**Background**

We supply motion units to machine builders, who fit them into case packers behind guards. They need a two-axis planar parallel robot that lifts products from a belt, carries them across and sets them into cases without tilting them. We expect to sell 150 a year.

**Goals**

- Payload of 40 kg, gripper included.
- Travel of 800 mm across and 440 mm up and down in the middle. At both ends of the crossing, 250 mm up and down is enough.
- At least 5.5 m/s when crossing the middle, and 60 m/s² there with 1 kg.
- Repeatability of 0.1 mm.
- The tool face stays level within 0.5° without a drive of its own.

**Constraints**

- The tool face must bear 1,550 N down and 1,200 N sideways, in repeated starts and stops.
- Mass of 56 kg, because builders hang the unit on light frames.
- It bolts to the front of a steel post 180 mm wide, which hangs from the frame above and ends 180 mm below the middle of the screw pattern, with six M16 screws in two columns 120 mm apart and three rows 110 mm apart.
- Everything that moves stays within 700 mm either side of the post's centre line. Depth from front to rear is 560 mm at most, without cable plugs.
- Existing grippers have a 63 mm spigot, eight M6 screws on a 77 mm circle and a 5 mm pin on that circle, midway between two screws.
- Servo drives and controller stand in the builder's cabinet, on 400 V.
- Dry packing halls at 5 to 40 °C, two or three shifts, wiped down with mild cleaner. Nothing may flake or drip onto the product.
- Works cost of at most 9,000 euros, motors included.

The designer's answer:

**1. What 40 kg asks for**

The payload weighs 392 N. The 1,200 N sideways is 40 kg at 30 m/s², and the 1,550 N down is its weight plus 29 m/s². These loads come and go in every cycle, so fatigue at the joints sizes the arms, not strength.

**2. Shoulders beside the post, links long enough for the corners**

- The gearbox flanges are 145 mm across and must pass the 180 mm post. That needs 90 + 72.5 = 162.5 mm from the centre line. I take 175.
- The wrists sit 80 mm from the carrier's middle. The field starts 560 mm below the shoulders. At the bottom middle a wrist is √(95² + 1,000²) = 1,005 mm from its shoulder.
- Links of 350 and 700 mm reach 1,050. With 300 and 700 the field's bottom edge is out of reach.
- An upper arm of 450 mm puts the levelling linkage 175 + 450 + 95 + 16 = 736 mm out, beyond the limit of 700. With 350 it is 636.

**3. Two geared motors that stay on the base**

- At the ends of the crossing one arm carries nearly the whole load: 392 N × 0.33 m = 129 N m. With the arms' own weight I estimate 178 N m.
- The motor holds 5.8 N m at standstill. Through 38.5:1 that gives 5.8 × 38.5 × 0.94 = 210 N m. A single stage of 10:1 gives 55.
- Speed limits the ratio from above. At the top middle the tool moves 0.444 m per radian of shoulder. At 840°/s that is 6.5 m/s, with the motor at 5,390 rpm. A ratio of 55 manages 5.1 m/s at the motor's 6,000 rpm.
- The gearbox bears 480 N m, but the drive's current limit holds the output to 450. At 480 the weld at the shoulder would see 55 MPa, over the 52 it bears for good.
- Low-backlash planetary gearboxes help the repeatability but don't secure it. Their two taper roller bearings carry the arm, so the shoulder needs no others.
- Motor and gearbox stand in line. Depth comes to 508 mm, so costlier right-angle gearboxes aren't needed.
- The base plate is milled from 20 mm aluminium 6061. That takes the gearbox screws' 16 mm blind holes from behind and leaves the front closed.

**4. Upper arms sized by the weld at the shoulder**

- Each is a 70 × 5 mm tube of stainless 304 between a cast hub and a cast fork. The seam lies 62 mm from the shoulder, where the peak moment is 450 × 288/350 = 370 N m. On 15,500 mm³ that is 23.9 MPa, or 47.8 when fully reversed.
- A backed butt weld bears a range of about 52 MPa for good. A 4 mm wall gives 57 and fails.
- Carbon-fibre tubes would be lighter, but they need bonded metal ends. The cost aim rules them out.
- A 40 mm pilot, a dowel and eleven M8 bolts hold the hub. At 34 N m each they grip 21 kN × 11 × 0.0315 m × 0.15 = 1,100 N m.

**5. One lower arm inside the other**

- Two single arms side by side, 60 mm apart, would twist the carrier with 2,300 N × 0.06 m = 138 N m. So arm A has two tubes, 70 mm either side of the middle plane, and arm B has one tube in that plane. Both pull in the same plane.
- The 2,300 N is the drive's peak with the elbow open to 146°: 450/0.35/sin 146°.
- The tubes lie 38 mm outside the pivot line, so the arms can fold. That offset bends them. Tube B, 52 × 3 mm, sees 16 MPa in bending and 5 in push, a range of 43. The linkage's side pull brings my estimate to 48. A single 1.5 mm wall gives 79 and fails. Arm A shares the load, so 1.5 mm serves there.
- Split clamps on 22 mm shafts let an arm come off sideways.

**6. A lever and two rods keep the tool level**

- A lever on elbow B and two rods form two parallelograms, one along each link. A toothed belt over pulleys of 40 mm radius would do the same, but a moment that puts 1,500 N into a rod at 180 mm puts 6,750 N into the belt.
- The lever's outer leg stands 58° above level. With the arm between 25° up and 95° down, the short rod's parallelogram stays at least 27° from flat.
- The rods pull outside the lever's plane. Ribs behind its 8 mm lattice make it 20 mm deep in all. It is milled from aluminium 7075.
- Each rod has a right-hand and a left-hand M12 end, so turning the tube sets its length.

**7. A light carrier on the gripper's pattern**

- Two lattice plates of aluminium 7075 stand on an 8 mm floor of hardened stainless 420, which carries the gripper's bore, threads and pin hole.
- The load sweeps round the wrist bearings' outer rings, so these are the tight ones. Their seats are 0.025 mm under size. At 40 °C the aluminium has grown about 0.007 more than the steel, so they stay tight.
- The bearings are sealed and greased for life, so little can drip.

**8. Limits held by the controller**

Dead centre lies 95.2° below level and the field uses 94.5°. Each axis therefore stops at 95°. Two joint limits keep the wrists at least 530 mm below the shoulders and within 1,010 mm of them. A third keeps their middle within 500 mm of the centre line, so a lower arm's end comes out to 500 + 80 + 66 = 646 mm at most. Without it that would be about 750, beyond the limit of 700. There are no hard stops.

**9. Processes for 150 a year**

- Hubs, forks, lugs and caps: investment castings, milled only where they seat. Wax tools pay at these numbers, and milling such shapes from solid would waste most of the block.
- Tubes: sawn stock. The upper tubes' ends are also bevelled.
- Shafts, rings and spacers: turned.
- Plates and lever: milled, with the front carrier plate and floor laser cut first.
- Hub faces and fork bores are cut after welding, so weld pull doesn't reach the pivots.

**Bought parts and cables**

- Gearboxes, motors with brake and encoder, 6005, 6804 and 6905 sealed bearings, M12 rod ends, screws.
- Each motor has two M23 sockets, for power with brake and for the encoder. No cable runs along the arms. The earth wire goes under an M6 screw on the plate's rear.

**Assembly**

1. Screw the gearboxes into the plate from behind, then adapters and motors. Tighten each input clamp through the adapter's key hole.
2. Press the elbow bearings in with their shafts. Dowel and bolt the upper arms on.
3. Slide the lever onto shaft B and tighten the end bolts.
4. Clamp arm A to its elbow shaft, then the finished carrier to arm A, then arm B at both ends.
5. Set the rods on a gauge and bolt them on. Store the encoder zeros and try the limits.

**Service**

A motor comes off to the rear with the arms in place. Support the carrier first, because the brake goes with the motor. Then lock the upper arm, 23.6° below level, between two part-threaded M16 × 100 bolts in plastic sleeves. They come in the box and screw into the base plate on either side of the arm, 82 mm along it. At rest, 178 N m puts 2.2 kN on a bolt and 470 MPa into its thread, of the 640 that class 8.8 bears. Should the support slip, the sudden load at least doubles that, to 940. Stronger bolts are needed, and the plate's threads must be checked for the blow. Take the bolts out before the drives are switched on.

The rod ends run dry and need no grease. Feel them for play at each service, and change a loose one.

**Check against the brief**

- Payload 40 kg: met at standstill, about 178 N m held of 210. The motors' heating over a full cycle is to be tested.
- Travel: met, 800 × 440 mm, with 310 mm at the ends.
- Speed: not shown. The gearing allows 6.5 m/s at the slowest height in the middle, but 5.5 within half the crossing takes 5.5²/(2 × 0.4) = 38 m/s² on average. Whether light loads get that is to be worked out. With 40 kg it is lower; how much, too.
- 60 m/s² with 1 kg: to be tested, estimate about 66 at 450 N m.
- Repeatability: to be tested, but first worked out. At 0.444 m per radian, 0.1 mm is 0.8 arcminutes at the shoulder, and such gearboxes usually have 1 to 3 of play. Unless the load always takes it up, they must have less.
- Level within 0.5°: to be tested, estimate 0.2° at peak load.
- Loads at the tool face: to be tested in fatigue. At full reversals of the drive's 450 N m the shoulder seam sees 47.8 MPa in bending, and up to 3.8 more from the pull along the arm with the elbow wide open. That is 51.6 of the 52 it bears for good. For the loads asked I estimate 44. Tube B's seam, at 48, and the middle of the wrist shaft, at about 114 MPa, have thin margins too. Each lot's first arm is X-rayed. How much lower than 450 N m these margins ask the drives' limit to be, and what acceleration that costs, is to be worked out.
- Mass 56 kg: missed, about 60 kg. Motors and gearboxes alone take 28. I keep the thick upper tubes. Pockets in the base plate must save what its stiffness allows; can the builders' frames bear the rest?
- Width: met, 636 mm from the centre line in the working field, and 646 when the robot is jogged to the controller's outer limits.
- Depth: met, 508 mm.
- Post and gripper patterns: met, six 17.5 mm holes at 120 × 110 mm; 63 mm bore, eight M6 and a 5 mm pin hole midway on 77 mm.
- Supply at 400 V, drives in the cabinet: met.
- Surroundings: to be tested. Stainless arms and sealed bearings serve them, but the motors are painted; if the cleaner lifts the paint, they must come without it. The rod ends run dry on PTFE liners, because greased ones could drip; their life under load is to be worked out, as is that of bearings and gearboxes over three shifts.
- Cost: not costed; to be set against the 9,000 euros before release. Standard tube, castings and in-line gearboxes serve it.

One trade-off I accept, and two hazards that stay open:

- At the ends of the crossing 40 kg is lifted at only about 14 m/s². The gearbox's full 480 N m would give 16.
- Near the lower limit a side force can overload the levelling linkage while the drives feel little, so the controller's limit is the only protection. Each elbow needs a buffered stop just beyond 146°, strong enough to catch a falling carrier; whether the lower arms stand the blow is to be worked out.
- With no hard stops, the carrier must be supported before a brake is released by hand. The lock bolts can't help there, because a brake is released by hand to move the arm, so a support that bears the load must still be specified.

The model that follows has neither the elbow stops nor the base plate's pockets yet. I hold back its release for these two, the lock bolts and support, the drives' final current limit, the speed, the gearboxes' play, the life of rod ends, bearings and gearboxes, the cost and the builders' answer on the mass.

design.py (build123d, millimetres) builds the pieces and their assembly, and ends with product, the parts list, where each made piece names the folder of its shop programs. Its other words: bodies: what moves as one, the first standing still; joins: how the copies of a body hold; joints: a tree, each at 0 in the pose drawn; loops: pins that close a linkage; couples: gears, screws, belts and cables; cables: drawn only; order: each copy with the way it comes from, and how far; show: about six seconds of the product at work; stands: false if it is held, hung or bolted down; mounted: what a wall, door or bench holds; carries: the load of its use; yearly: how many are made in a year; spec: the ratings, loads, sizes and flows of such a product; drives: what moves each axis; tools: tool points with their payload. Part 1 of 3:

FILE: design.py
"""Two-axis planar parallel robot for case packing: 800 x 440 travel, 40 kg."""
import math

from build123d import *


# ---------------------------------------------------------------- linkage
SHOULDER_X, UPPER_ARM, LOWER_ARM, WRIST_X = 175, 350, 700, 80
ARM_Y = -52.5  # middle plane of the arms; the base plate's front face is y = 0
ARM_DROP = 23.6  # both upper arms stand this far below level
ARM_UP, ARM_DOWN = (35, 25), 95  # travel above level of A and B, and below it; the field takes 23.5 and 94.5, and dead centre lies at 95.2
FIELD_W, FIELD_H, FIELD_END_H, FIELD_TOP = 800, 440, 310, 560  # the wrists' travel
LEAST_DROP, MOST_REACH, MOST_ASIDE = 530, 1010, 500  # the limits on both axes together: the wrists' depth below the shoulders, each wrist's distance from its shoulder, and their middle's from the centre line
LEVER_LEG, LEVER_ANGLE, LEVER_Y = 180, 58, 15
LEAD = 0.5  # lead-in chamfer of bores, spigots and shaft ends
SLIP = 0.03  # play of pilots
# Each pivot bearing is tight on its outer ring, round which the load sweeps
PRESS = 0.02  # bores for tight outer rings (N7), dowels and sleeves are this much under size
WRIST_PRESS = 0.025  # the seats in the carrier's aluminium ears, bored to 0.005: tight when 20 K warmer, and within the bearings' C3 clearance when cold
SLIDING = 0.01  # play of the inner rings on their h6 journals

# ---------------------------------------------------------------- base plate
PLATE_T, PLATE_EDGE, PLATE_TOP, PLATE_SLOPE = 20, 1, 133, 25
EAR_R, FLANK_R, NOTCH_R = 18, 100, 12
MOUNT_D, MOUNT_PITCH = 17.5, (120, 110)  # six M16 to the machine frame
GAUGE_HOLE = (80, -153)
LOCK_D, LOCK_R, LOCK_ANGLE = 16, 94, 29.3  # threads round each shoulder, on either side of the upper arm as drawn: two sleeved bolts lock it there for service
LABEL = (74, 34, 0.5)
EARTH_AT, EARTH_SPOT = (-SHOULDER_X, 100), (18, 0.5)  # a spot face in the rear, masked against the anodising
EARTH_WASHER, LOCK_WASHER = (6.4, 12, 1.6), (6.4, 11, 0.7)

# ---------------------------------------------------------------- gearbox, measured along y
PILOT_D, NOSE_Y, FLANGE_Y = 110, -8, -25
FLANGE_D, FLANGE_PCD, FLANGE_BORE = 80, 63, 40  # bolt circle, centring bore and dowel of ISO 9409-1, size 63
FLANGE_BLEND = 2.5
FLANGE_BOLTS = range(30, 360, 30)  # the twelfth place takes the dowel
DOWEL_D, DOWEL_L = 6, 12
SEAL_ID, SEAL_OD = 88, 104
LIP_PRELOAD = 1
CASE_D, CASE_FLANGE_D, CASE_FLANGE_T, CASE_PCD, CASE_SCREWS = 114, 145, 8, 135, 12
CASE_JOINT_Y, CASE_END_Y, CASE_SPIGOT_D, CASE_SPIGOT_H = 58, 98, 60, 3
MODULE, RING_TEETH, INPUT_SUN, OUTPUT_SUN, PLANETS = 0.8, 108, 18, 24, 3
OUTPUT_STAGE, INPUT_STAGE = (20, 38), (64, 76)
PIN_D, NEEDLE_D, MESH_GAP = 10, 14, 0.1
TAPER_BEARING, TAPER_Y = (65, 90, 17), (1, 40)  # 32913
INPUT_BEARING, INPUT_BEARING_Y = (30, 55, 13), 79  # 6006
INPUT_CLAMP_X, INPUT_CLAMP_Y = 15, 109

# ---------------------------------------------------------------- motor, measured back from its flange
MOTOR_Y, MOTOR_L, MOTOR_W = 120, 200, 100
MOTOR_SIDE, MOTOR_LEDGE, MOTOR_NOTCH = 47.5, 30.5, 38
MOTOR_PILOT, MOTOR_PCD, MOTOR_SHAFT, MOTOR_SHAFT_L, MOTOR_FLANGE_T = 95, 115, 19, 40, 12
STATOR_D, STATOR_BORE, STACK, WINDING_L = 90, 52, (40, 105), 14
FRONT_BEARING, FRONT_BEARING_Z = (20, 47, 14), 8  # 6204
REAR_BEARING, SHIELD = (17, 40, 12), (148, 160)  # 6203
BRAKE_D, BRAKE_Z, ENCODER_D, ENCODER_L = 64, 130, 38, 26
SOCKET_X, SOCKET_Z, SOCKET_H, SOCKET_D, SOCKET_L = 16, 178, 72, 25, 47
LEAD_WAY, LEAD_WAY_D = (16, 35), 12
THERMISTOR_AT, THERMISTOR_H = (-16, 32), 3
ADAPTER_PCD, ADAPTER_SEAT, ADAPTER_RECESS, ADAPTER_CORNER, KEY_HOLE_D = 78, 8, 4, 10, 10

# ---------------------------------------------------------------- upper arm
UPPER_D, UPPER_WALL = 70, 5  # the wall is sized for fatigue at the shoulder's seam
BEVEL_ANGLE, ROOT_FACE = 30, 1  # on the tube and on both castings: a 60 degree V after ISO 9692-1, backed by the spigot
SPIGOT_L, SPIGOT_WALL, SPIGOT_PLAY, VENT_D, VENT_PLUG_L = 8, 3, 0.3, 3, 6
CAST_STOCK, WELD_STOCK = 0.5, 1.5  # left on the castings' machined faces, and on those that take up the pull of the welds
HUB_T, HUB_WALL_X, HUB_NECK_X, HUB_NECK_W, HUB_RAMP_X, HUB_CORNER_R = 14, 37, 40, 71, 24, 5
HUB_FLOOR_X, HUB_END_X = 47, 62  # the hub's collar spreads the load before it reaches the seam, which is ground flush
HUB_PILOT_H = 4
RIB_TIP_X, RIB_TIP_W, RIB_TIP_H, RIB_ROOT_W, RIB_BLEND, BOLT_ROOM = -21.5, 3, 2, 20, 1.5, 10
EYE_R, EYE_EDGE, FORK_W, FORK_GAP, FORK_END_X, FORK_FLOOR_X = 29, 2, 84, 56, -38, -32
FORK_SEAM_X = -48  # the fork has a collar too, which gives its bevel a full wall all round
FORK_NECK, FORK_BLEND, FORK_FLARE, EYE_OPENING = (-28, 20.5), 8, 41, 43
EYE_INNER_EDGE, EYE_FREE_ARC = 1, 250
ELBOW_BEARING = (25, 47, 12, 32)  # 6005-2RS: bore, outside, width, inner ring

# ---------------------------------------------------------------- lower arm
LOWER_D, LOWER_WALL, LOWER_OFFSET, TWIN_Y = 52, 1.5, 38, 70
LOWER_WALL_B = 3  # arm B has one tube where A has two
SHAFT_D, COLLAR_D, RING_D = 22, 29, 28.5
LUG_W, LUG_HALF, LUG_BLEND, LUG_CORNER, CLAMP_GAP = 48, 20, 4, 9, 0.6
ELBOW_MITRE, WRIST_MITRE, WRIST_KNEE = 25, 45, 31
WRIST_VENT_AT = 35  # along the slanted end, from its knee
CAP_H, CAP_SEAT, CAP_RIDGE, CAP_SCREW, CAP_NOTCH_R = 18, 10, 18, (15.5, 18), 5.5
WASHER_D, WASHER_T = 30, 3
STACK_GAP = 0.5  # shaft B ends this far inside its outermost rings, so that the end washers clamp the rings

# ---------------------------------------------------------------- carrier, measured from the wrist axes
CARRIER_T, CARRIER_GAP, CARRIER_HALF, CARRIER_EAR_R, CARRIER_TOP_R = 10, 200, 68, 20, 15
FOOT_Z, FOOT_W, ARCH_Z, WAIST_Z = -49, 12, -39, -31
FLOOR_T, FLOOR_PAD, FLOOR_WAIST, FLOOR_BAR, FLOOR_RING_R = 8, 40, 49, 11, 45
TOOL_BORE, TOOL_PCD, TOOL_HOLES = 63, 77, 8
TOOL_PIN_D, TOOL_PIN_ANGLE = 5, 292.5  # the reamed hole that clocks the tool
FOOT_SLEEVE, SLEEVE_SEAT = (5.3, 7, 6), 3.5  # centring sleeves round the screws of the four outer feet
SLEEVE_DRILL, REAMER_ROOM = 6.8, 0.5  # their seats are drilled this much deeper than they are reamed
WRIST_BEARING = (20, 32, 7, 23.8)  # 6804-2RS C3
WRIST_END_PLAY = 0.1  # of a shaft between its two bearings, so that the floor's screws can't clamp them
WRIST_FILLET = 0.2  # at a shaft's shoulders: the corner of a 6804's inner ring clears 0.3 at most (ISO 582)
KEEPER_R, KEEPER_ANGLES, WRIST_RELIEF_D = 20, (60, 240), 27

# ---------------------------------------------------------------- levelling linkage
LEVER_T, LEVER_HUB_R, LEVER_TIP_R, LEVER_BAR, LEVER_TOP_BAR, LEVER_RIB_AT = 8, 24.5, 14, 13.5, 15, 95.5
LEVER_ROOT_R, LEVER_TIP_WINDOW_R, LEVER_CORNER_R = 16, 14, 6  # the windows' corners
LEVER_DEPTH, LEVER_STEP, LEVER_STEP_ROOT_R = 20, 3, 20.5  # behind each bar runs a narrower rib, against the rods' offset pull
LEVER_BEARING, LEVER_OPENING, LEVER_HUB_D = (25, 42, 9, 30.3), 38, 48  # 6905-2RS
SLEEVE_COLLAR_D, SLEEVE_COLLAR_L = 37.4, 8
BOSS_D, BOSSED_T = 22, 15  # the carrier's rear plate is this thick at its pins, for 1.2 d of thread
ROD_D, ROD_WALL, ROD_NUT_X, NUT_H = 20, 1.5, 24, 10.8
INSERT_L, INSERT_AF, INSERT_FLAT_L = 20, 17, 8
EYE_D, EYE_W, BALL_D, BALL_W, SHANK_L = 32, 12, 22.2, 16, 54  # ISO 12240-4 rod end, M12
EYE_NECK = (20, 6.5)
SPACER_D, EAR_SPACER_L = 24, 12
STANDOFF_L = 17

PITCH = {4: 0.7, 5: 0.8, 6: 1, 8: 1.25, 12: 1.75}
TAP_DRILL = {4: 3.3, 5: 4.2, 6: 5, 8: 6.8, 12: 10.2}
CLEAR = {5: 5.5, 6: 6.6, 8: 9, 12: 12.5}
# Blind threads: size, depth of thread, depth of drill
CASE_THREAD, LUG_THREAD, FOOT_THREAD = (5, 13.5, 16), (5, 8, 10), (5, 13.5, 16)
KEEPER_THREAD, SHAFT_THREAD, EARTH_THREAD = (4, 6.5, 7.8), (12, 25, 30), (6, 15, 17)


def polar(r, angle):
    return r * math.cos(math.radians(angle)), r * math.sin(math.radians(angle))


def tan(angle):
    return math.tan(math.radians(angle))


def ring_of(diameter, count, start=0):
    return [polar(diameter / 2, start + 360 * k / count) for k in range(count)]


# ---------------------------------------------------------------- sizes that follow
ELBOW_X = SHOULDER_X + polar(UPPER_ARM, ARM_DROP)[0]
LOWER_SLOPE = math.degrees(math.acos((ELBOW_X - WRIST_X) / LOWER_ARM))
WRIST_Z = FLOOR_T - FOOT_Z + 5  # the heads of the floor's screws are the lowest point
ELBOW_Z = WRIST_Z + polar(LOWER_ARM, LOWER_SLOPE)[1]
SHOULDER_Z = ELBOW_Z + polar(UPPER_ARM, ARM_DROP)[1]
OUTER_LEG, INNER_LEG = polar(LEVER_LEG, LEVER_ANGLE), polar(LEVER_LEG, LEVER_ANGLE + 90)
EAR = (SHOULDER_X + OUTER_LEG[0], OUTER_LEG[1])
CARRIER_PIN = (-WRIST_X - INNER_LEG[0], INNER_LEG[1])
LEVER_PIN = polar(LEVER_LEG, 45)
INPUT_RATIO, OUTPUT_RATIO = 1 + RING_TEETH / INPUT_SUN, 1 + RING_TEETH / OUTPUT_SUN
HUB_AXIS_Z = FLANGE_Y - ARM_Y
UPPER_TUBE_L = UPPER_ARM - HUB_END_X + FORK_SEAM_X
ROOT_R, BEVEL_L = UPPER_D / 2 - UPPER_WALL + ROOT_FACE, (UPPER_WALL - ROOT_FACE) * tan(BEVEL_ANGLE)
UPPER_SPIGOT_R = UPPER_D / 2 - UPPER_WALL - SPIGOT_PLAY
LUG_END_X = LUG_HALF + LUG_BLEND
LOWER_TUBE_L = LOWER_ARM - 2 * LUG_END_X
SEAT_Z = FORK_W / 2 - ELBOW_BEARING[2]  # inner faces of the elbow bearings, from the middle plane
RING_L = TWIN_Y - LUG_W / 2 - FORK_W / 2
LEVER_HUB_Z = FORK_W / 2 + RING_L
LEVER_HUB_FRONT = LEVER_Y - ARM_Y - LEVER_HUB_Z
LEVER_HUB_L = LEVER_HUB_FRONT + LEVER_DEPTH
SHORT_ROD_Y = -EAR_SPACER_L - BALL_W / 2, LEVER_Y - STANDOFF_L - BALL_W / 2
LONG_ROD_Y = LEVER_Y + LEVER_DEPTH + BALL_W / 2, ARM_Y + CARRIER_GAP / 2 + BOSSED_T + BALL_W / 2
SHORT_ROD, LONG_ROD = math.hypot(UPPER_ARM, SHORT_ROD_Y[1] - SHORT_ROD_Y[0]), math.hypot(LOWER_ARM, LONG_ROD_Y[1] - LONG_ROD_Y[0])
ROD_TUBE_X = ROD_NUT_X + NUT_H + INSERT_L
ROD_SPIGOT_R = ROD_D / 2 - ROD_WALL - SPIGOT_PLAY / 2
ADAPTER_T = MOTOR_Y - CASE_END_Y

MOUNT_HOLES = [(i * MOUNT_PITCH[0] / 2, k * MOUNT_PITCH[1]) for i in (-1, 1) for k in (-1, 0, 1)]
PLATE_THREADS = [(s * x, y) for x, y in (EAR, GAUGE_HOLE) for s in (-1, 1)]
LOCK_THREADS = [(s * (SHOULDER_X + x), y) for s in (-1, 1) for x, y in (polar(LOCK_R, a - ARM_DROP) for a in (-LOCK_ANGLE, LOCK_ANGLE))]
CASE_HOLES = ring_of(CASE_PCD, CASE_SCREWS, 15)
ADAPTER_HOLES, MOTOR_HOLES = ring_of(ADAPTER_PCD, 4, 45), ring_of(MOTOR_PCD, 4, 45)
HUB_HOLES = [polar(FLANGE_PCD / 2, a) for a in FLANGE_BOLTS]
CAP_HOLES = [(i * CAP_SCREW[0], k * CAP_SCREW[1]) for i in (-1, 1) for k in (-1, 1)]
KEEPERS = [(s * (WRIST_X + x), y) for s in (-1, 1) for x, y in (polar(KEEPER_R, a) for a in KEEPER_ANGLES)]
CARRIER_PINS, LEVER_PINS = [[(s * x, y) for s in (-1, 1)] for x, y in (CARRIER_PIN, LEVER_PIN)]
FEET = [k * (CARRIER_HALF - FOOT_W / 2) for k in (-1, 0, 1)]
FLOOR_HOLES = [(x, s * (CARRIER_GAP + CARRIER_T) / 2) for s in (-1, 1) for x in FEET]
FLOOR_SLEEVES = [(x, y) for x, y in FLOOR_HOLES if x]
TOOL_THREADS, TOOL_PIN = ring_of(TOOL_PCD, TOOL_HOLES), polar(TOOL_PCD / 2, TOOL_PIN_ANGLE)

ON_FLOOR = (Align.CENTER, Align.CENTER, Align.MIN)
HANGING = (Align.CENTER, Align.CENTER, Align.MAX)


# ================================================================ sketches and cutters
def outline(corners, plane=Plane.XY):
    """A polygon through corners (x, y) or (x, y, radius)."""
    points = [c[:2] for c in corners]
    turning = sum(a[0] * b[1] - b[0] * a[1] for a, b in zip(points, points[1:] + points[:1]))
    with BuildSketch(plane) as sketch:
        Polygon(*(points if turning > 0 else points[::-1]), align=None)
        for x, y, radius in (c for c in corners if len(c) == 3):
            fillet(sketch.vertices().sort_by_distance((x, y, 0))[0], radius)
    return sketch.sketch


def section(points):
    """The half section (radius, z) of a round piece."""
    return outline(points, Plane.XZ)


def flipped(corners):
    return [(-c[0], *c[1:]) for c in reversed(corners)]


def both_sides(corners):
    """The right half of an outline, completed by its mirror image."""
    return corners + flipped([c for c in corners if c[0]])


def meet(a, b):
    """Where two lines cross; each is (direction of its normal, distance from the origin)."""
    (ax, ay), (bx, by) = polar(1, a[0]), polar(1, b[0])
    det = ax * by - ay * bx
    return (a[1] * by - b[1] * ay) / det, (ax * b[1] - bx * a[1]) / det


def line_at(normal, point, beyond=0):
    x, y = polar(1, normal)
    return normal, x * point[0] + y * point[1] + beyond


def tangent(p, p_r, q, q_r):
    """The line that touches two circles on the right of the way from p to q."""
    way = math.degrees(math.atan2(q[1] - p[1], q[0] - p[0]))
    return line_at(way - math.degrees(math.acos((p_r - q_r) / math.dist(p, q))), p, p_r)


def sleeve(inside, outside, z0, z1, lead=0):
    """The section of a ring, with its four edges chamfered by lead."""
    a, b, c = inside / 2, outside / 2, lead
    if not lead:
        return section([(a, z0), (b, z0), (b, z1), (a, z1)])
    return section([(a, z0 + c), (a + c, z0), (b - c, z0), (b, z0 + c), (b, z1 - c), (b - c, z1), (a + c, z1), (a, z1 - c)])


def tapped(size, thread, drill):
    """A blind tapped hole, down from z = 0."""
    r, core = size / 2, TAP_DRILL[size] / 2
    with BuildPart() as hole:
        revolve(section([(0, 0), (r, 0), (r, -thread), (core, -thread), (core, -drill), (0, -drill - core / tan(59))]), Axis.Z)
    return hole.part


def bore(diameter, depth, lead=LEAD, through=False):
    """A bore down from z = 0, with a lead-in at each open end."""
    r = diameter / 2
    end = [(r, lead - depth), (r + lead, -depth)] if through else [(r, -depth)]
    with BuildPart() as hole:
        revolve(section([(0, 0), (r + lead, 0), (r, -lead), *end, (0, -depth)]), Axis.Z)
    return hole.part


def spigot(radius, floor):
    """The half section of a hollow weld spigot that stands on z = 0 and is solid up to floor."""
    inside = radius - SPIGOT_WALL
    return [(radius, 0, 0.5), (radius, SPIGOT_L - 1), (radius - 1, SPIGOT_L), (inside, SPIGOT_L), (inside, floor, 2), (0, floor)]


# ================================================================ base
def plate_outline():
    side = line_at(0, EAR, EAR_R)
    ear_slope, flank = line_at(90 + PLATE_SLOPE, EAR, EAR_R), line_at(PLATE_SLOPE - 90, GAUGE_HOLE, EAR_R)
    bottom, top = line_at(-90, GAUGE_HOLE, EAR_R), (90, PLATE_TOP)
    return outline(both_sides([(*meet(bottom, flank), EAR_R), (*meet(flank, side), FLANK_R), (*meet(side, ear_slope), EAR_R), (*meet(ear_slope, top), NOTCH_R)]))


def make_base_plate():
    """The front face is z = 0."""
    with BuildPart() as plate:
        extrude(plate_outline(), -PLATE_T)
        chamfer(plate.edges().filter_by(Plane.XY), PLATE_EDGE)
        with Locations((-SHOULDER_X, 0), (SHOULDER_X, 0)):
            add(bore(PILOT_D, PLATE_T, through=True), mode=Mode.SUBTRACT)
        with Locations(*MOUNT_HOLES):
            add(bore(MOUNT_D, PLATE_T, PLATE_EDGE, through=True), mode=Mode.SUBTRACT)
        with Locations(*PLATE_THREADS):
            Hole(12 / 2)
        with Locations(*LOCK_THREADS):
            Hole(LOCK_D / 2)
        with Locations(*[(s * SHOULDER_X + x, y, -PLATE_T) for s in (-1, 1) for x, y in CASE_HOLES]):
            add(tapped(*CASE_THREAD), rotation=(180, 0, 0), mode=Mode.SUBTRACT)
        with Locations((*EARTH_AT, -PLATE_T)):
            add(tapped(*EARTH_THREAD), rotation=(180, 0, 0), mode=Mode.SUBTRACT)  # for the protective earth
            Cylinder(EARTH_SPOT[0] / 2, EARTH_SPOT[1], align=ON_FLOOR, mode=Mode.SUBTRACT)
    return plate.part


def make_rating_plate():
    with BuildPart() as label:
        with BuildSketch():
            RectangleRounded(*LABEL[:2], 1)
        extrude(amount=LABEL[2])
    return label.part


def motor_square():
    half = MOTOR_W / 2
    return outline([(i * half, k * half, ADAPTER_CORNER) for i, k in ((1, 1), (-1, 1), (-1, -1), (1, -1))])


def make_motor_adapter():
    """Between gearbox (z = 0) and motor; the key hole leads to the input clamp's screw"""
    floor = ADAPTER_T - ADAPTER_RECESS
    with BuildPart() as adapter:
        extrude(motor_square(), ADAPTER_T)
        chamfer(adapter.edges().filter_by(Plane.XY), LEAD)
        add(bore(CASE_SPIGOT_D, ADAPTER_T), rotation=(180, 0, 0), mode=Mode.SUBTRACT)
        with Locations((0, 0, ADAPTER_T)):
            add(bore(MOTOR_PILOT, ADAPTER_RECESS), mode=Mode.SUBTRACT)  # IEC 72 flange FF115
        with Locations(*[(x, y, floor) for x, y in ADAPTER_HOLES]):
            CounterBoreHole(CLEAR[6] / 2, 11 / 2, floor - ADAPTER_SEAT)
        with Locations(*MOTOR_HOLES):
            Hole(8 / 2)
        with Locations(Location((INPUT_CLAMP_X, 0, INPUT_CLAMP_Y - CASE_END_Y), (-90, 0, 0))):
            Cylinder(KEY_HOLE_D / 2, MOTOR_W, align=ON_FLOOR, mode=Mode.SUBTRACT)
    return adapter.part


def make_plug():
    r = KEY_HOLE_D / 2 + 0.3
    with BuildPart() as plug:  # squeezed into the key hole
        revolve(section([(0, 1.5), (6, 1.5), (6.5, 0), (r, 0), (r, -7), (r - 1, -8), (r - 2, -8), (r - 2, 0), (0, 0)]), Axis.Z)
    return plug.part


# ================================================================ gearbox, a bought unit: z runs to the rear, wheels are drawn at their pitch circles
def pitch_r(teeth):
    return MODULE * teeth / 2


def planet_teeth(sun):
    return (RING_TEETH - sun) // 2


def planet_places(sun):
    return ring_of(2 * (pitch_r(sun) + pitch_r(planet_teeth(sun))), PLANETS)


def make_gearbox_housing():
    nose, body, flange, ring, seat = (PILOT_D - SLIP) / 2, CASE_D / 2, CASE_FLANGE_D / 2, pitch_r(RING_TEETH), TAPER_BEARING[1] / 2
    back, shoulder = PLATE_T + CASE_FLANGE_T, TAPER_Y[0] + TAPER_BEARING[2]
    with BuildPart() as housing:
        revolve(section([(SEAL_OD / 2, NOSE_Y), (nose - LEAD, NOSE_Y), (nose, NOSE_Y + LEAD), (nose, PLATE_T), (flange, PLATE_T), (flange, back), (body, back, 2),
                         (body, CASE_JOINT_Y), (seat, CASE_JOINT_Y), (seat, TAPER_Y[1]), (ring, TAPER_Y[1]), (ring, shoulder), (seat, shoulder), (seat, 0), (SEAL_OD / 2, 0)]), Axis.Z)
        with Locations(*CASE_HOLES):
            Hole(CLEAR[5] / 2)
    return housing.part


def make_gearbox_cover():
    """The first stage's ring gear, and the seat of the input bearing"""
    body, ring, seat, pilot = CASE_D / 2, pitch_r(RING_TEETH), INPUT_BEARING[1] / 2, (CASE_SPIGOT_D - SLIP) / 2
    wall, top, shoulder = INPUT_STAGE[1] + 2, CASE_END_Y + CASE_SPIGOT_H, INPUT_BEARING_Y + INPUT_BEARING[2]
    with BuildPart() as cover:
        revolve(section([(ring, CASE_JOINT_Y), (body, CASE_JOINT_Y), (body, wall), (MOTOR_W / 2, wall + 8), (MOTOR_W / 2, CASE_END_Y), (pilot, CASE_END_Y),
                         (pilot, top - LEAD), (pilot - LEAD, top), (seat - 4, top), (seat - 4, shoulder), (seat, shoulder), (seat, wall), (ring, wall)]), Axis.Z)
        with Locations(*[(x, y, CASE_END_Y) for x, y in ADAPTER_HOLES]):
            add(tapped(6, 14, 16), mode=Mode.SUBTRACT)
    return cover.part


def make_output_carrier():
    """The last planet carrier, with its pins; its front end is the output flange."""
    r, land, seat, end = FLANGE_D / 2, SEAL_ID / 2, TAPER_BEARING[0] / 2, TAPER_Y[1] + TAPER_BEARING[2]
    sun, (z0, z1) = pitch_r(OUTPUT_SUN) + 1.5, OUTPUT_STAGE
    with BuildPart() as carrier:
        revolve(section([(0, FLANGE_Y), (r - LEAD, FLANGE_Y), (r, FLANGE_Y + LEAD), (r, NOSE_Y - 4, FLANGE_BLEND), (land - 1, NOSE_Y - 4), (land, NOSE_Y - 3), (land, -1), (seat + 5, -1),
                         (seat + 5, TAPER_Y[0]), (seat, TAPER_Y[0]), (seat, end), (sun, end), (sun, z0 - 1), (0, z0 - 1)]), Axis.Z)
        with Locations(*[(x, y, z0 - 0.2) for x, y in planet_places(OUTPUT_SUN)]):
            Cylinder(pitch_r(planet_teeth(OUTPUT_SUN)) + 1.5, z1 - z0 + 0.4, align=ON_FLOOR, mode=Mode.SUBTRACT)
            Cylinder(PIN_D / 2, z1 - z0 + 0.4, align=ON_FLOOR)
        with Locations(Location((0, 0, FLANGE_Y), (180, 0, 0))):
            add(bore(FLANGE_BORE, HUB_PILOT_H + 2), mode=Mode.SUBTRACT)
            with Locations(*HUB_HOLES):
                add(tapped(8, 14, 17), mode=Mode.SUBTRACT)
            with Locations((FLANGE_PCD / 2, 0)):
                add(bore(DOWEL_D + SLIP, DOWEL_L / 2 + 1), mode=Mode.SUBTRACT)
    return carrier.part


def make_input_carrier():
    """The first planet carrier, with its pins and the second sun"""
    sun, (z0, z1) = pitch_r(OUTPUT_SUN) - MESH_GAP, INPUT_STAGE
    with BuildPart() as carrier:
        revolve(section([(0, OUTPUT_STAGE[0] - 0.8), (sun, OUTPUT_STAGE[0] - 0.8), (sun, OUTPUT_STAGE[1] + 1), (sun - 1.5, OUTPUT_STAGE[1] + 3), (sun - 1.5, CASE_JOINT_Y - 0.8),
                         (TAPER_BEARING[0] / 2, CASE_JOINT_Y - 0.8), (TAPER_BEARING[0] / 2, z0 - 0.2), (0, z0 - 0.2)]), Axis.Z)
        with Locations(*[(x, y, z0 - 0.2) for x, y in planet_places(INPUT_SUN)]):
            Cylinder(PIN_D / 2, z1 - z0 + 0.4, align=ON_FLOOR)
            with Locations((0, 0, z1 - z0 + 0.4)):
                Cylinder(NEEDLE_D / 2 + 1, 1, align=ON_FLOOR)
    return carrier.part


def make_planet(sun, stage):
    with BuildPart() as planet:
        revolve(sleeve(NEEDLE_D, 2 * (pitch_r(planet_teeth(sun)) - MESH_GAP), *stage, LEAD), Axis.Z)
    return planet.part


def make_needle_cage(stage):
    with BuildPart() as cage:
        revolve(sleeve(PIN_D + 0.04, NEEDLE_D, *stage), Axis.Z)
    return cage.part


def make_input_hub():
    """The first sun, and the slit hub that its screw clamps on the motor shaft"""
    sun, seat, hole, (z0, z1) = pitch_r(INPUT_SUN) - MESH_GAP, INPUT_BEARING[0] / 2, MOTOR_SHAFT / 2, INPUT_STAGE
    ring0, ring1, floor = INPUT_CLAMP_Y - 6.5, INPUT_CLAMP_Y + 6.5, MOTOR_Y - MOTOR_SHAFT_L - 0.5
    with BuildPart() as hub:
        revolve(section([(0, z0), (sun, z0), (sun, z1 + 1.6), (seat, z1 + 1.6), (seat, ring0), (22, ring0), (22, ring1), (hole + LEAD, ring1), (hole, ring1 - LEAD), (hole, floor), (0, floor)]), Axis.Z)
        with Locations((INPUT_CLAMP_X, 0, INPUT_CLAMP_Y)):
            Box(20, 1.5, 14, mode=Mode.SUBTRACT)
        with Locations(Location((INPUT_CLAMP_X, 7, INPUT_CLAMP_Y), (-90, 0, 0))):
            Cylinder(5.25, 15, align=ON_FLOOR, mode=Mode.SUBTRACT)
            Cylinder(CLEAR[6] / 2, 7, align=HANGING, mode=Mode.SUBTRACT)
            Cylinder(6 / 2, 30, align=HANGING, mode=Mode.SUBTRACT)
    return hub.part


def make_shaft_seal(inside, outside, width):
    """A radial seal with its closed face at z = 0; its lip is drawn as it lies before the shaft spreads it."""
    a, b, edge = inside / 2, outside / 2, width - 3
    with BuildPart() as seal:
        revolve(section([(a, 0), (b, 0), (b, width), (b - 2, width), (b - 2, 2), (a + 2.5, 2), (a + 2.5, edge + 1),
                         (a, edge + 1), (a - LIP_PRELOAD, edge), (a, 1)]), Axis.Z)
    return seal.part


def make_race(size, outer, slant=0):
    a, b, width = size[0] / 2, size[1] / 2, size[2]
    track = a + 0.35 * (b - a) + 0.05 * outer
    with BuildPart() as race:
        revolve(section([(b if outer else a, 0), (track + slant, 0), (track - slant, width), (b if outer else a, width)]), Axis.Z)
    return race.part


# ================================================================ servo motor, a bought unit: z runs back from its flange
def motor_outline():
    """A square with crowned sides, its corners notched for the flange screws."""
    with BuildSketch() as sketch:
        with BuildLine():
            for turn in range(0, 360, 90):
                p = [Vector(v).rotate(Axis.Z, turn) for v in ((MOTOR_SIDE, -MOTOR_LEDGE), (MOTOR_W / 2, 0), (MOTOR_SIDE, MOTOR_LEDGE),
                                                              (MOTOR_NOTCH, MOTOR_LEDGE), (MOTOR_LEDGE, MOTOR_NOTCH), (MOTOR_LEDGE, MOTOR_SIDE))]
                ThreePointArc(*p[:3])
                Polyline(*p[2:])
        make_face()
    return sketch.sketch


def make_motor_flange():
    seat, pilot, end = FRONT_BEARING[1] / 2, (MOTOR_PILOT - SLIP) / 2, FRONT_BEARING_Z + FRONT_BEARING[2]
    with BuildPart() as flange:
        extrude(motor_square(), MOTOR_FLANGE_T)
        revolve(section([(0, -3.5), (pilot - LEAD, -3.5), (pilot, LEAD - 3.5), (pilot, 0), (seat + 5, MOTOR_FLANGE_T), (seat + 5, end), (0, end)]), Axis.Z)
        revolve(section([(0, -3.5), (17.5, -3.5), (17.5, FRONT_BEARING_Z), (seat, FRONT_BEARING_Z), (seat, end), (0, end)]), Axis.Z, mode=Mode.SUBTRACT)
        with Locations(*MOTOR_HOLES):
            Hole(CLEAR[8] / 2)
    return flange.part


def make_motor_housing():
    with BuildPart() as housing:
        extrude(Plane.XY.offset(MOTOR_FLANGE_T) * motor_outline(), SHIELD[0] - MOTOR_FLANGE_T)
        Hole(STATOR_D / 2, MOTOR_L)
    return housing.part


def make_stator():
    with BuildPart() as stator:
        revolve(sleeve(STATOR_BORE, STATOR_D, *STACK), Axis.Z)
        with BuildSketch(Plane.XY.offset(STACK[0])):
            with PolarLocations(33.5, 12):
                SlotOverall(12, 7)
        extrude(amount=STACK[1] - STACK[0], mode=Mode.SUBTRACT)
    return stator.part


def make_winding():
    """The copper in the stator's twelve slots, and its two heads"""
    a, b = STATOR_BORE / 2 + 1, STATOR_D / 2 - 3
    with BuildPart() as winding:
        for face, way in zip(STACK, (-1, 1)):
            revolve(section([(a, face), (b, face), (b, face + way * WINDING_L, 4), (a, face + way * WINDING_L, 4)]), Axis.Z)
        with BuildSketch(Plane.XY.offset(STACK[0])):
            with PolarLocations(33.5, 12):
                SlotOverall(11.6, 6.6)
        extrude(amount=STACK[1] - STACK[0])
    return winding.part


def make_thermistor():
    """The PTC on the winding's rear head, which stops the drive before the motor overheats"""
    with BuildPart() as sensor:
        with Locations((*THERMISTOR_AT, STACK[1] + WINDING_L)):
            Cylinder(2.5, THERMISTOR_H, align=ON_FLOOR)
    return sensor.part


def make_rotor():
    """Shaft and magnet pack"""
    end, front, rear, pack = MOTOR_SHAFT / 2, FRONT_BEARING[0] / 2, REAR_BEARING[0] / 2, STATOR_BORE / 2 - 0.6
    shoulder = FRONT_BEARING_Z + FRONT_BEARING[2]
    with BuildPart() as rotor:
        revolve(section([(0, -MOTOR_SHAFT_L), (end - LEAD, -MOTOR_SHAFT_L), (end, LEAD - MOTOR_SHAFT_L), (end, 0), (front, 0), (front, shoulder), (12.5, shoulder), (12.5, STACK[0]),
                         (pack, STACK[0]), (pack, STACK[1]), (12.5, STACK[1]), (12.5, BRAKE_Z - 12), (10, BRAKE_Z - 12), (10, SHIELD[0]), (rear, SHIELD[0]), (rear, SHIELD[1] + 1),
                         (4, SHIELD[1] + 1), (4, SHIELD[1] + 14), (0, SHIELD[1] + 14)]), Axis.Z)
    return rotor.part


def make_brake():
    """Magnet and coil of the holding brake, on the rear shield"""
    with BuildPart() as brake:
        revolve(sleeve(28, BRAKE_D, BRAKE_Z, SHIELD[0]), Axis.Z)
    return brake.part


def make_brake_disc():
    r = BRAKE_D / 2
    with BuildPart() as disc:
        revolve(section([(10, BRAKE_Z - 12), (16, BRAKE_Z - 12), (16, BRAKE_Z - 5), (r - 4, BRAKE_Z - 5), (r - 4, BRAKE_Z - 0.3), (10, BRAKE_Z - 0.3)]), Axis.Z)
    return disc.part


def make_motor_shield():
    with BuildPart() as shield:
        extrude(Plane.XY.offset(SHIELD[0]) * motor_outline(), SHIELD[1] - SHIELD[0])
        Hole(REAR_BEARING[1] / 2, MOTOR_L)
        with Locations(LEAD_WAY, (-LEAD_WAY[0], LEAD_WAY[1])):
            Hole(LEAD_WAY_D / 2, MOTOR_L)
    return shield.part


def make_encoder():
    r, z0, z1 = ENCODER_D / 2, SHIELD[1], SHIELD[1] + ENCODER_L
    with BuildPart() as encoder:
        revolve(section([(r + 5, z0), (r + 5, z0 + 2), (r, z0 + 2), (r, z1), (0, z1), (0, z1 - 1.5), (r - 1.5, z1 - 1.5), (r - 1.5, z0)]), Axis.Z)
    return encoder.part


def make_encoder_disc():
    with BuildPart() as disc:
        revolve(section([(4, SHIELD[1] + 6), (7, SHIELD[1] + 6), (7, SHIELD[1] + 13), (15, SHIELD[1] + 13), (15, SHIELD[1] + 14), (4, SHIELD[1] + 14)]), Axis.Z)
    return disc.part


def make_encoder_board():
    with BuildPart() as board:
        with Locations((0, 0, SHIELD[1] + 17)):
            Cylinder(ENCODER_D / 2 - 1.5, 1.6, align=ON_FLOOR)
            with Locations((0, 10)):
                Box(8, 6, 2, align=HANGING)
            with Locations((0, -3, 1.6)):
                Box(10, 10, 1.5, align=ON_FLOOR)
    return board.part


def make_motor_cover():
    with BuildPart() as cover:
        extrude(Plane.XY.offset(SHIELD[1]) * motor_outline(), MOTOR_L - SHIELD[1])
        with Locations((0, 0, SHIELD[1])):
            Cylinder(STATOR_D / 2, MOTOR_L - SHIELD[1] - 3, align=ON_FLOOR, mode=Mode.SUBTRACT)
        with Locations((0, MOTOR_SIDE - 1, SOCKET_Z)):
            Box(2 * MOTOR_LEDGE, MOTOR_W / 2 - MOTOR_SIDE + 1, 30, align=(Align.CENTER, Align.MIN, Align.CENTER))
        with Locations(*[Location((s * SOCKET_X, 30, SOCKET_Z), (-90, 0, 0)) for s in (-1, 1)]):
            Cylinder(9, MOTOR_W / 2, align=ON_FLOOR, mode=Mode.SUBTRACT)
    return cover.part


def make_socket():
    """An angled M23 socket; it stands on y = 0 and points along z."""
    r, high = SOCKET_D / 2, SOCKET_H - MOTOR_W / 2
    with BuildPart() as socket:
        Box(27, 3, 27, align=(Align.CENTER, Align.MIN, Align.CENTER))
        Cylinder(r - 0.5, high, rotation=(-90, 0, 0), align=ON_FLOOR)
        with Locations((0, high, 0)):
            Sphere(r - 0.2, rotation=(0, 0, 45))
            Cylinder(r - 0.5, SOCKET_L - 14, align=ON_FLOOR)
        Cylinder(9, high - 4, rotation=(-90, 0, 0), align=ON_FLOOR, mode=Mode.SUBTRACT)
    return socket.part


def make_socket_nose(pins):
    """The socket's threaded nose, with its key and contacts."""
    with BuildPart() as nose:
        Cylinder(23 / 2, 14, align=ON_FLOOR)
        with Locations((0, 0, 3)):
            Cylinder(19 / 2, 11, align=ON_FLOOR, mode=Mode.SUBTRACT)
            with PolarLocations(6, pins):
                Cylinder(8 / pins, 8, align=ON_FLOOR)
            with Locations((0, 9.2)):
                Box(2, 2, 10, align=ON_FLOOR)
    return nose.part


# ================================================================ upper arm
def bevelled_end(floor):
    """The half section of a collar's end, whose root face is z = 0: the bevel, and the spigot that backs the weld"""
    return [(UPPER_D / 2, -BEVEL_L), (ROOT_R, 0), *spigot(UPPER_SPIGOT_R, floor)]

def hub_casting(stock=0):
    """The shoulder hub before its holes: x runs along the arm, z = 0 lies on the gearbox flange."""
    r, face, (bolt_x, bolt_y) = UPPER_D / 2, HUB_T + CAST_STOCK, HUB_HOLES[0]
    rim, wall = r - (HUB_NECK_X - HUB_WALL_X), HUB_WALL_X + 1
    crest, pilot, low = HUB_AXIS_Z + rim - 2, (FLANGE_BORE - SLIP) / 2 + stock, -HUB_PILOT_H
    with BuildPart() as rib:
        half = [(RIB_TIP_X, RIB_TIP_W / 2, 0.4 * RIB_TIP_W), (bolt_x, bolt_y - BOLT_ROOM + 0.05), (bolt_x, RIB_ROOT_W / 2), (wall, RIB_ROOT_W / 2)]
        extrude(outline(half + [(x, -y, *radius) for x, y, *radius in reversed(half)]), crest)
        extrude(section([(RIB_TIP_X, HUB_T), (RIB_TIP_X, face + RIB_TIP_H), (HUB_WALL_X, crest), (wall, crest), (wall, HUB_T)]), r, both=True, mode=Mode.INTERSECT)
    with BuildPart() as room:  # for the socket on a bolt's head
        revolve(section([(0, 0), (BOLT_ROOM, 0, RIB_BLEND), (BOLT_ROOM, UPPER_D), (0, UPPER_D)]), Axis.Z)
    neck = outline([(0, -HUB_NECK_W / 2), (HUB_NECK_X + LEAD, -HUB_NECK_W / 2, HUB_CORNER_R), (HUB_NECK_X + LEAD, HUB_NECK_W / 2, HUB_CORNER_R), (0, HUB_NECK_W / 2)])
    with BuildPart() as ramp:
        extrude(section([(HUB_RAMP_X, face), (HUB_NECK_X + LEAD, face), (HUB_NECK_X + LEAD, HUB_AXIS_Z), (HUB_WALL_X, HUB_AXIS_Z)]), HUB_NECK_W / 2, both=True)
        extrude(neck, HUB_AXIS_Z, mode=Mode.INTERSECT)
    with BuildPart() as hub:
        with BuildSketch() as plan:
            Circle(FLANGE_D / 2)
            add(neck)
            fillet(plan.vertices().filter_by_position(Axis.X, 1, HUB_RAMP_X), 10)
        extrude(amount=face)
        add(rib.part)
        fillet(hub.faces().filter_by(Plane.XY).sort_by(Axis.Z)[1].inner_wires()[0].edges(), RIB_BLEND)
        add(ramp.part)
        back = HUB_WALL_X - HUB_END_X
        collar = section([(0, back), (rim, back), (r, HUB_NECK_X - HUB_END_X), *bevelled_end(HUB_FLOOR_X - HUB_END_X)])
        revolve(Location((HUB_END_X, 0, HUB_AXIS_Z), (0, 90, 0)) * collar, Axis((0, 0, HUB_AXIS_Z), (1, 0, 0)))
        with Locations(*[(x, y, face) for x, y in HUB_HOLES[:2] + HUB_HOLES[-2:]]):
            add(room.part, mode=Mode.SUBTRACT)
        Cylinder(FLANGE_D / 2 + LEAD, UPPER_D, align=HANGING, mode=Mode.SUBTRACT)
        if stock:
            revolve(section([(0, 0), (FLANGE_D / 2, 0), (FLANGE_D / 2, -stock), (pilot, -stock, 1), (pilot, low + 1), (0, low + 1)]), Axis.Z)
        revolve(section([(0, 0), (pilot, 0), (pilot, low + LEAD), (pilot - LEAD, low), (0, low)]), Axis.Z)
        revolve(section([(0, low), (15, low), (14, 4, 3), (0, 4)]), Axis.Z, mode=Mode.SUBTRACT)
    return hub.part


SEAT_W = 18
SEAT_RUN = [HUB_HOLES[0], (RIB_TIP_X - 4, (RIB_TIP_W + SEAT_W) / 2 + 0.8)]  # beside the rib


def hub_seat():
    """The milled face under the bolt heads, on both sides of the rib."""
    with BuildSketch(Plane.XY.offset(HUB_T)) as seat:
        SlotArc(Edge.make_circle(FLANGE_PCD / 2, start_angle=FLANGE_BOLTS[0], end_angle=FLANGE_BOLTS[-1]), SEAT_W)
        for s in (-1, 1):
            run = [(x, s * y) for x, y in SEAT_RUN]
            SlotArc(Edge.make_line(*run), SEAT_W - 0.01)
            add(outline([*run, (0, s * FLANGE_PCD / 2)]))
    return seat.sketch


def make_shoulder_hub():
    with BuildPart() as hub:
        add(hub_casting())
        extrude(hub_seat(), HUB_AXIS_Z, dir=(0, 0, 1), mode=Mode.SUBTRACT)
        with Locations(*HUB_HOLES):
            Hole(CLEAR[8] / 2)
        with Locations((FLANGE_PCD / 2, 0)):
            add(bore(DOWEL_D - PRESS, DOWEL_L / 2 + 1), rotation=(180, 0, 0), mode=Mode.SUBTRACT)
    return hub.part


def make_tube(diameter, wall, length):
    with BuildPart() as tube:
        with BuildSketch(Plane.YZ):
            Circle(diameter / 2)
            Circle(diameter / 2 - wall, mode=Mode.SUBTRACT)
        extrude(amount=length)
    return tube.part


def make_upper_tube():
    """Along z, with both ends bevelled for welding."""
    r = UPPER_D / 2
    with BuildPart() as tube:
        revolve(section([(r - UPPER_WALL, 0), (ROOT_R, 0), (r, BEVEL_L), (r, UPPER_TUBE_L - BEVEL_L), (ROOT_R, UPPER_TUBE_L), (r - UPPER_WALL, UPPER_TUBE_L)]), Axis.Z)
    return tube.part


def make_seam():
    """The weld metal in one V, as ground flush; the root faces under it, at z = 0, are melted through into the spigot"""
    with BuildPart() as seam:
        revolve(section([(ROOT_R, 0), (UPPER_D / 2, -BEVEL_L), (UPPER_D / 2, BEVEL_L)]), Axis.Z)
    return seam.part


def fork_casting():
    """The elbow fork before its bores: x runs along the arm, z is the elbow's axis."""
    r, (neck_x, neck_y) = UPPER_D / 2, FORK_NECK
    flare_x, collar = FORK_END_X + 2, FORK_END_X - FORK_SEAM_X
    with BuildPart() as fork:
        with BuildSketch() as side:
            Circle(EYE_R)
            half = [(0, neck_y), (neck_x, neck_y), (FORK_END_X, r), (FORK_END_X - 2, r + 3), (FORK_END_X - 10, r + 3)]
            add(outline(half + [(x, -y) for x, y in reversed(half)]))
            fillet(side.vertices().filter_by_position(Axis.X, neck_x - 0.1, -1), FORK_BLEND / 2)
        extrude(amount=FORK_W / 2, both=True)
        fillet([e for e in fork.edges().filter_by(Plane.XY) if e.center().X > FORK_END_X], EYE_EDGE)
        revolve(outline([(FORK_END_X, 0), (FORK_END_X, r), (flare_x, r), (flare_x + 25, r + 25 * tan(FORK_FLARE)), (EYE_R + 1, r + 25 * tan(FORK_FLARE)), (EYE_R + 1, 0)]), Axis.X, mode=Mode.INTERSECT)
        gap = FORK_GAP / 2
        extrude(section([(FORK_FLOOR_X, -gap, FORK_BLEND), (EYE_R + 1, -gap), (EYE_R + 1, gap), (FORK_FLOOR_X, gap, FORK_BLEND)]), UPPER_D, both=True, mode=Mode.SUBTRACT)
        for s in (-1, 1):  # the eyes' inner edges
            edge = section([(EYE_R - EYE_INNER_EDGE - 1, s * (gap - 1)), (EYE_R + 1, s * (gap - 1)), (EYE_R + 1, s * (gap + EYE_INNER_EDGE + 1))])
            revolve(edge.rotate(Axis.Z, -EYE_FREE_ARC / 2), Axis.Z, EYE_FREE_ARC, mode=Mode.SUBTRACT)
        revolve(Location((FORK_SEAM_X, 0, 0), (0, -90, 0)) * section([(0, -collar), (r, -collar), *bevelled_end(1 - collar)]), Axis.X)
    return fork.part


def make_elbow_fork():
    """The seats' shoulders and the shaft's collar are each held to 0.03, which the C3 bearings' end play of 0.1 takes up."""
    with BuildPart() as fork:
        add(fork_casting())
        Hole(EYE_OPENING / 2)
        with Locations(Plane.XY.offset(FORK_W / 2), Plane.YX.offset(FORK_W / 2)):
            add(bore(ELBOW_BEARING[1] - PRESS, ELBOW_BEARING[2]), mode=Mode.SUBTRACT)
        with Locations(Plane.YZ.offset(FORK_END_X)):
            Hole(VENT_D / 2, SPIGOT_L)  # lets the welds' gas out, and is then plugged
    return fork.part


def stepped(steps):
    """The section of a shaft from steps (diameter, from z, to z), each end and rising step chamfered."""
    points = []
    for k, (d, z0, z1) in enumerate(steps):
        r = d / 2
        points += [(r - LEAD, z0), (r, z0 + LEAD)] if k == 0 or steps[k - 1][0] < d - 2.5 else [(r, z0)]
        points += [(r, z1 - LEAD), (r - LEAD, z1)] if k == len(steps) - 1 or steps[k + 1][0] < d - 2.5 else [(r, z1)]
    return [(0, steps[0][1]), *points, (0, steps[-1][2])]


SHAFT_A_END, SEAT_A_END = TWIN_Y + LUG_W / 2, TWIN_Y - LUG_W / 2 - LEAD
STACK_FRONT, STACK_REAR = FORK_W / 2, LEVER_HUB_Z + LEVER_HUB_L
SHAFT_B_FRONT, SHAFT_B_REAR, WAIST_END = STACK_FRONT - STACK_GAP, STACK_REAR - STACK_GAP, LUG_W / 2 + LEAD
WRIST_END, WRIST_SHOULDER = CARRIER_GAP / 2 + WRIST_BEARING[2], (CARRIER_GAP - WRIST_END_PLAY) / 2
ELBOW_JOURNAL, WRIST_JOURNAL = ELBOW_BEARING[0] - SLIDING, WRIST_BEARING[0] - SLIDING
ELBOW_SHAFT_A = [(SHAFT_D, -SHAFT_A_END, -SEAT_A_END), (ELBOW_JOURNAL, -SEAT_A_END, -SEAT_Z), (COLLAR_D, -SEAT_Z, SEAT_Z),
                 (ELBOW_JOURNAL, SEAT_Z, SEAT_A_END), (SHAFT_D, SEAT_A_END, SHAFT_A_END)]
ELBOW_SHAFT_B = [(ELBOW_JOURNAL, -SHAFT_B_REAR, -SEAT_Z), (COLLAR_D, -SEAT_Z, -WAIST_END), (SHAFT_D, -WAIST_END, WAIST_END),
                 (COLLAR_D, WAIST_END, SEAT_Z), (ELBOW_JOURNAL, SEAT_Z, SHAFT_B_FRONT)]
WRIST_SHAFT = [(WRIST_JOURNAL, -WRIST_END, -WRIST_SHOULDER), (SHAFT_D, -WRIST_SHOULDER, WRIST_SHOULDER), (WRIST_JOURNAL, WRIST_SHOULDER, WRIST_END)]


def make_elbow_shaft_a():
    with BuildPart() as shaft:
        revolve(section(stepped(ELBOW_SHAFT_A)), Axis.Z)
    return shaft.part


def make_elbow_shaft_b():
    """Lower arm B is clamped in its waist; the lever turns on its long end."""
    with BuildPart() as shaft:
        revolve(section(stepped(ELBOW_SHAFT_B)), Axis.Z)
        with Locations(Plane.XY.offset(SHAFT_B_FRONT), Plane.YX.offset(SHAFT_B_REAR)):
            add(tapped(*SHAFT_THREAD), mode=Mode.SUBTRACT)
    return shaft.part


def make_wrist_shaft():
    with BuildPart() as shaft:
        revolve(section(stepped(WRIST_SHAFT)), Axis.Z)
        shoulders = shaft.edges().filter_by(GeomType.CIRCLE).filter_by_position(Axis.Z, -CARRIER_GAP / 2, CARRIER_GAP / 2)
        fillet(shoulders.group_by(SortBy.RADIUS)[0], WRIST_FILLET)
    return shaft.part


RING_BORE, LEVER_SLEEVE_L = ELBOW_BEARING[0] + 0.1, LEVER_HUB_L - 2 * LEVER_BEARING[2]


def ring_section(length, collar=0):
    a, b, c = RING_BORE / 2, RING_D / 2, 0.3
    r, z0, z1 = SLEEVE_COLLAR_D / 2, (length - collar) / 2, (length + collar) / 2
    middle = [(b, z0), (r - c, z0), (r, z0 + c), (r, z1 - c), (r - c, z1), (b, z1)] if collar else []
    return [(a, c), (a + c, 0), (b - c, 0), (b, c), *middle, (b, length - c), (b - c, length), (a + c, length), (a, length - c)]


SPACER_RING, LEVER_SLEEVE = ring_section(RING_L), ring_section(LEVER_SLEEVE_L, SLEEVE_COLLAR_L)


def make_spacer_ring():
    with BuildPart() as ring:  # bears on the bearings' inner rings only
        revolve(section(SPACER_RING), Axis.Z)
    return ring.part


def make_lever_sleeve():
    """Its collar centres it in the lever until the shaft is in"""
    with BuildPart() as ring:
        revolve(section(LEVER_SLEEVE), Axis.Z)
    return ring.part


END_WASHER = [(CLEAR[12] / 2, 0), (RING_D / 2, 0), (WASHER_D / 2, 0.75), (WASHER_D / 2, WASHER_T - LEAD), (WASHER_D / 2 - LEAD, WASHER_T), (CLEAR[12] / 2, WASHER_T)]


def make_end_washer():
    with BuildPart() as washer:
        revolve(section(END_WASHER), Axis.Z)
    return washer.part


# ================================================================ lower arm: x runs from elbow to wrist, the tube lies off to +y
def lower_spigot_r(wall):
    return LOWER_D / 2 - wall - SPIGOT_PLAY


def tube_end(wall):
    """The round part of a lug, which blends into its block and ends in the tube's spigot, along +x."""
    r, block = LOWER_D / 2, -LUG_BLEND
    on_axis = Location((LUG_END_X, LOWER_OFFSET, 0), (0, 90, 0))
    axis = Axis((0, LOWER_OFFSET, 0), (1, 0, 0))
    with BuildPart() as blend:
        with BuildSketch(Plane.XZ) as cove:
            with Locations((0, block)):
                Rectangle(r + LUG_BLEND, LUG_BLEND - LEAD, align=Align.MIN)
            with Locations((r + LUG_BLEND, 0)):
                Circle(LUG_BLEND, mode=Mode.SUBTRACT)
        revolve(on_axis * cove.sketch, axis)
        Box(4 * LUG_END_X, 2 * LOWER_OFFSET, LUG_W, mode=Mode.INTERSECT)
    with BuildPart() as end:
        revolve(on_axis * section([(0, -LUG_END_X - LUG_HALF), (r, -LUG_END_X - LUG_HALF), (r, 0), *spigot(lower_spigot_r(wall), 3)]), axis)
    return end.part, blend.part


def lug_hollow(wall, floor):
    """The lightening pocket behind a lug's spigot"""
    r = lower_spigot_r(wall) - SPIGOT_WALL
    with BuildPart() as hollow:
        revolve(Location((LUG_END_X, LOWER_OFFSET, 0), (0, 90, 0)) * section([(0, floor), (r, floor, 2), (r, SPIGOT_L), (0, SPIGOT_L)]), Axis((0, LOWER_OFFSET, 0), (1, 0, 0)))
    return hollow.part


def elbow_lug_casting(wall, stock=0):
    """Its clamp face looks along -x; the closed end of the tube slopes away from it."""
    split, top = CLAMP_GAP / 2 - stock, LOWER_OFFSET + LOWER_D
    with BuildPart() as lug:
        extrude(outline([(-LUG_HALF, -LUG_HALF), (LUG_HALF - LUG_CORNER, -LUG_HALF), (LUG_HALF, LUG_CORNER - LUG_HALF), (LUG_HALF, LOWER_OFFSET), (-LUG_HALF, LOWER_OFFSET)]), LUG_W / 2, both=True)
        add(tube_end(wall))
        knee = LUG_HALF + split / tan(ELBOW_MITRE)
        extrude(outline([(split, -top), (split, knee), ((top - LUG_HALF) * tan(ELBOW_MITRE), top), (-top, top), (-top, -top)]), LOWER_D, both=True, mode=Mode.SUBTRACT)
        add(lug_hollow(wall, -2), mode=Mode.SUBTRACT)
        Cylinder(SHAFT_D / 2 - stock, LOWER_D, mode=Mode.SUBTRACT)
    return lug.part


def wrist_lug_casting(wall, stock=0):
    """The tube's end piece at the wrist, drawn with its spigot along +x and its clamp face looking along -y."""
    split, top, knee = CLAMP_GAP / 2 - stock, LOWER_OFFSET + LOWER_D, WRIST_KNEE
    with BuildPart() as lug:
        extrude(outline([(-LUG_HALF, split), (LUG_HALF, split), (LUG_HALF, LOWER_OFFSET), (-LUG_HALF, LOWER_OFFSET)]), LUG_W / 2, both=True)
        add(tube_end(wall))
        slope = [(-LUG_HALF, knee), ((top - knee) * tan(WRIST_MITRE) - LUG_HALF, top)]
        extrude(outline([*slope, (-top, top), (-top, knee)]), LOWER_D, both=True, mode=Mode.SUBTRACT)
        add(lug_hollow(wall, -12), mode=Mode.SUBTRACT)
        Cylinder(SHAFT_D / 2 - stock, LOWER_D, mode=Mode.SUBTRACT)
    return lug.part


def make_elbow_lug(wall=LOWER_WALL):
    with BuildPart() as lug:
        add(elbow_lug_casting(wall))
        with Locations(*[Location((CLAMP_GAP / 2, y, z), (0, -90, 0)) for y, z in CAP_HOLES]):
            add(tapped(*LUG_THREAD), mode=Mode.SUBTRACT)
    return lug.part


WRIST_VENT = Location((-LUG_HALF, WRIST_KNEE, 0), (0, 0, 90 - WRIST_MITRE)) * Location((WRIST_VENT_AT, 0, 0), (90, 0, 0))  # z points into the lug
WRIST_VENT_L = 14


def make_wrist_lug(wall=LOWER_WALL):
    with BuildPart() as lug:
        add(wrist_lug_casting(wall))
        with Locations(*[Location((x, CLAMP_GAP / 2, z), (90, 0, 0)) for x, z in CAP_HOLES]):
            add(tapped(*LUG_THREAD), mode=Mode.SUBTRACT)
        with Locations(WRIST_VENT):
            Cylinder(VENT_D / 2, 2 * WRIST_VENT_L, mode=Mode.SUBTRACT)  # lets the welds' gas out, and is then plugged
    return lug.part


def make_lower_tube():
    return make_tube(LOWER_D, LOWER_WALL, LOWER_TUBE_L)


def make_lower_tube_b():
    return make_tube(LOWER_D, LOWER_WALL_B, LOWER_TUBE_L)


def make_elbow_lug_b():
    """As on arm A, with a smaller spigot for the thicker tube"""
    return make_elbow_lug(LOWER_WALL_B)


def make_wrist_lug_b():
    """As on arm A, with a smaller spigot for the thicker tube"""
    return make_wrist_lug(LOWER_WALL_B)


def cap_casting(stock=0):
    """The cap lies on the -x side of its shaft, which runs along z."""
    half = [(stock - CLAMP_GAP / 2, LUG_HALF), (-CAP_SEAT, LUG_HALF), (-CAP_H, CAP_RIDGE / 2)]
    with BuildPart() as cap:
        extrude(outline(half + [(x, -y) for x, y in reversed(half)]), LUG_W / 2, both=True)
        with BuildSketch(Plane.YZ.offset(-CAP_SEAT)):
            with Locations(*[(y + math.copysign(10 - CAP_NOTCH_R, y), z + math.copysign(10 - CAP_NOTCH_R, z)) for y, z in CAP_HOLES]):
                RectangleRounded(20, 20, CAP_NOTCH_R)
        extrude(amount=-CAP_H, mode=Mode.SUBTRACT)
        Cylinder(SHAFT_D / 2 - stock, LOWER_D, mode=Mode.SUBTRACT)
    return cap.part


def make_clamp_cap():
    with BuildPart() as cap:
        add(cap_casting())
        with Locations(Plane.YZ):
            with Locations(*CAP_HOLES):
                Hole(CLEAR[5] / 2)
    return cap.part


# ================================================================ carrier
LOW_WINDOWS = [[(0, -30, 5), (42.5, 12.5, 6), (-42.5, 12.5, 6)], [(9.5, -32, 6), (CARRIER_HALF - FOOT_W, -32, 6), (CARRIER_HALF - FOOT_W, 14.5, 6)]]
TOP_WINDOWS = [[(0, 21, 5), (61, 98, 6), (-61, 98, 6)], [(14, 20, 5), (84.5, 20, 5), (74.5, 97, 10)]]
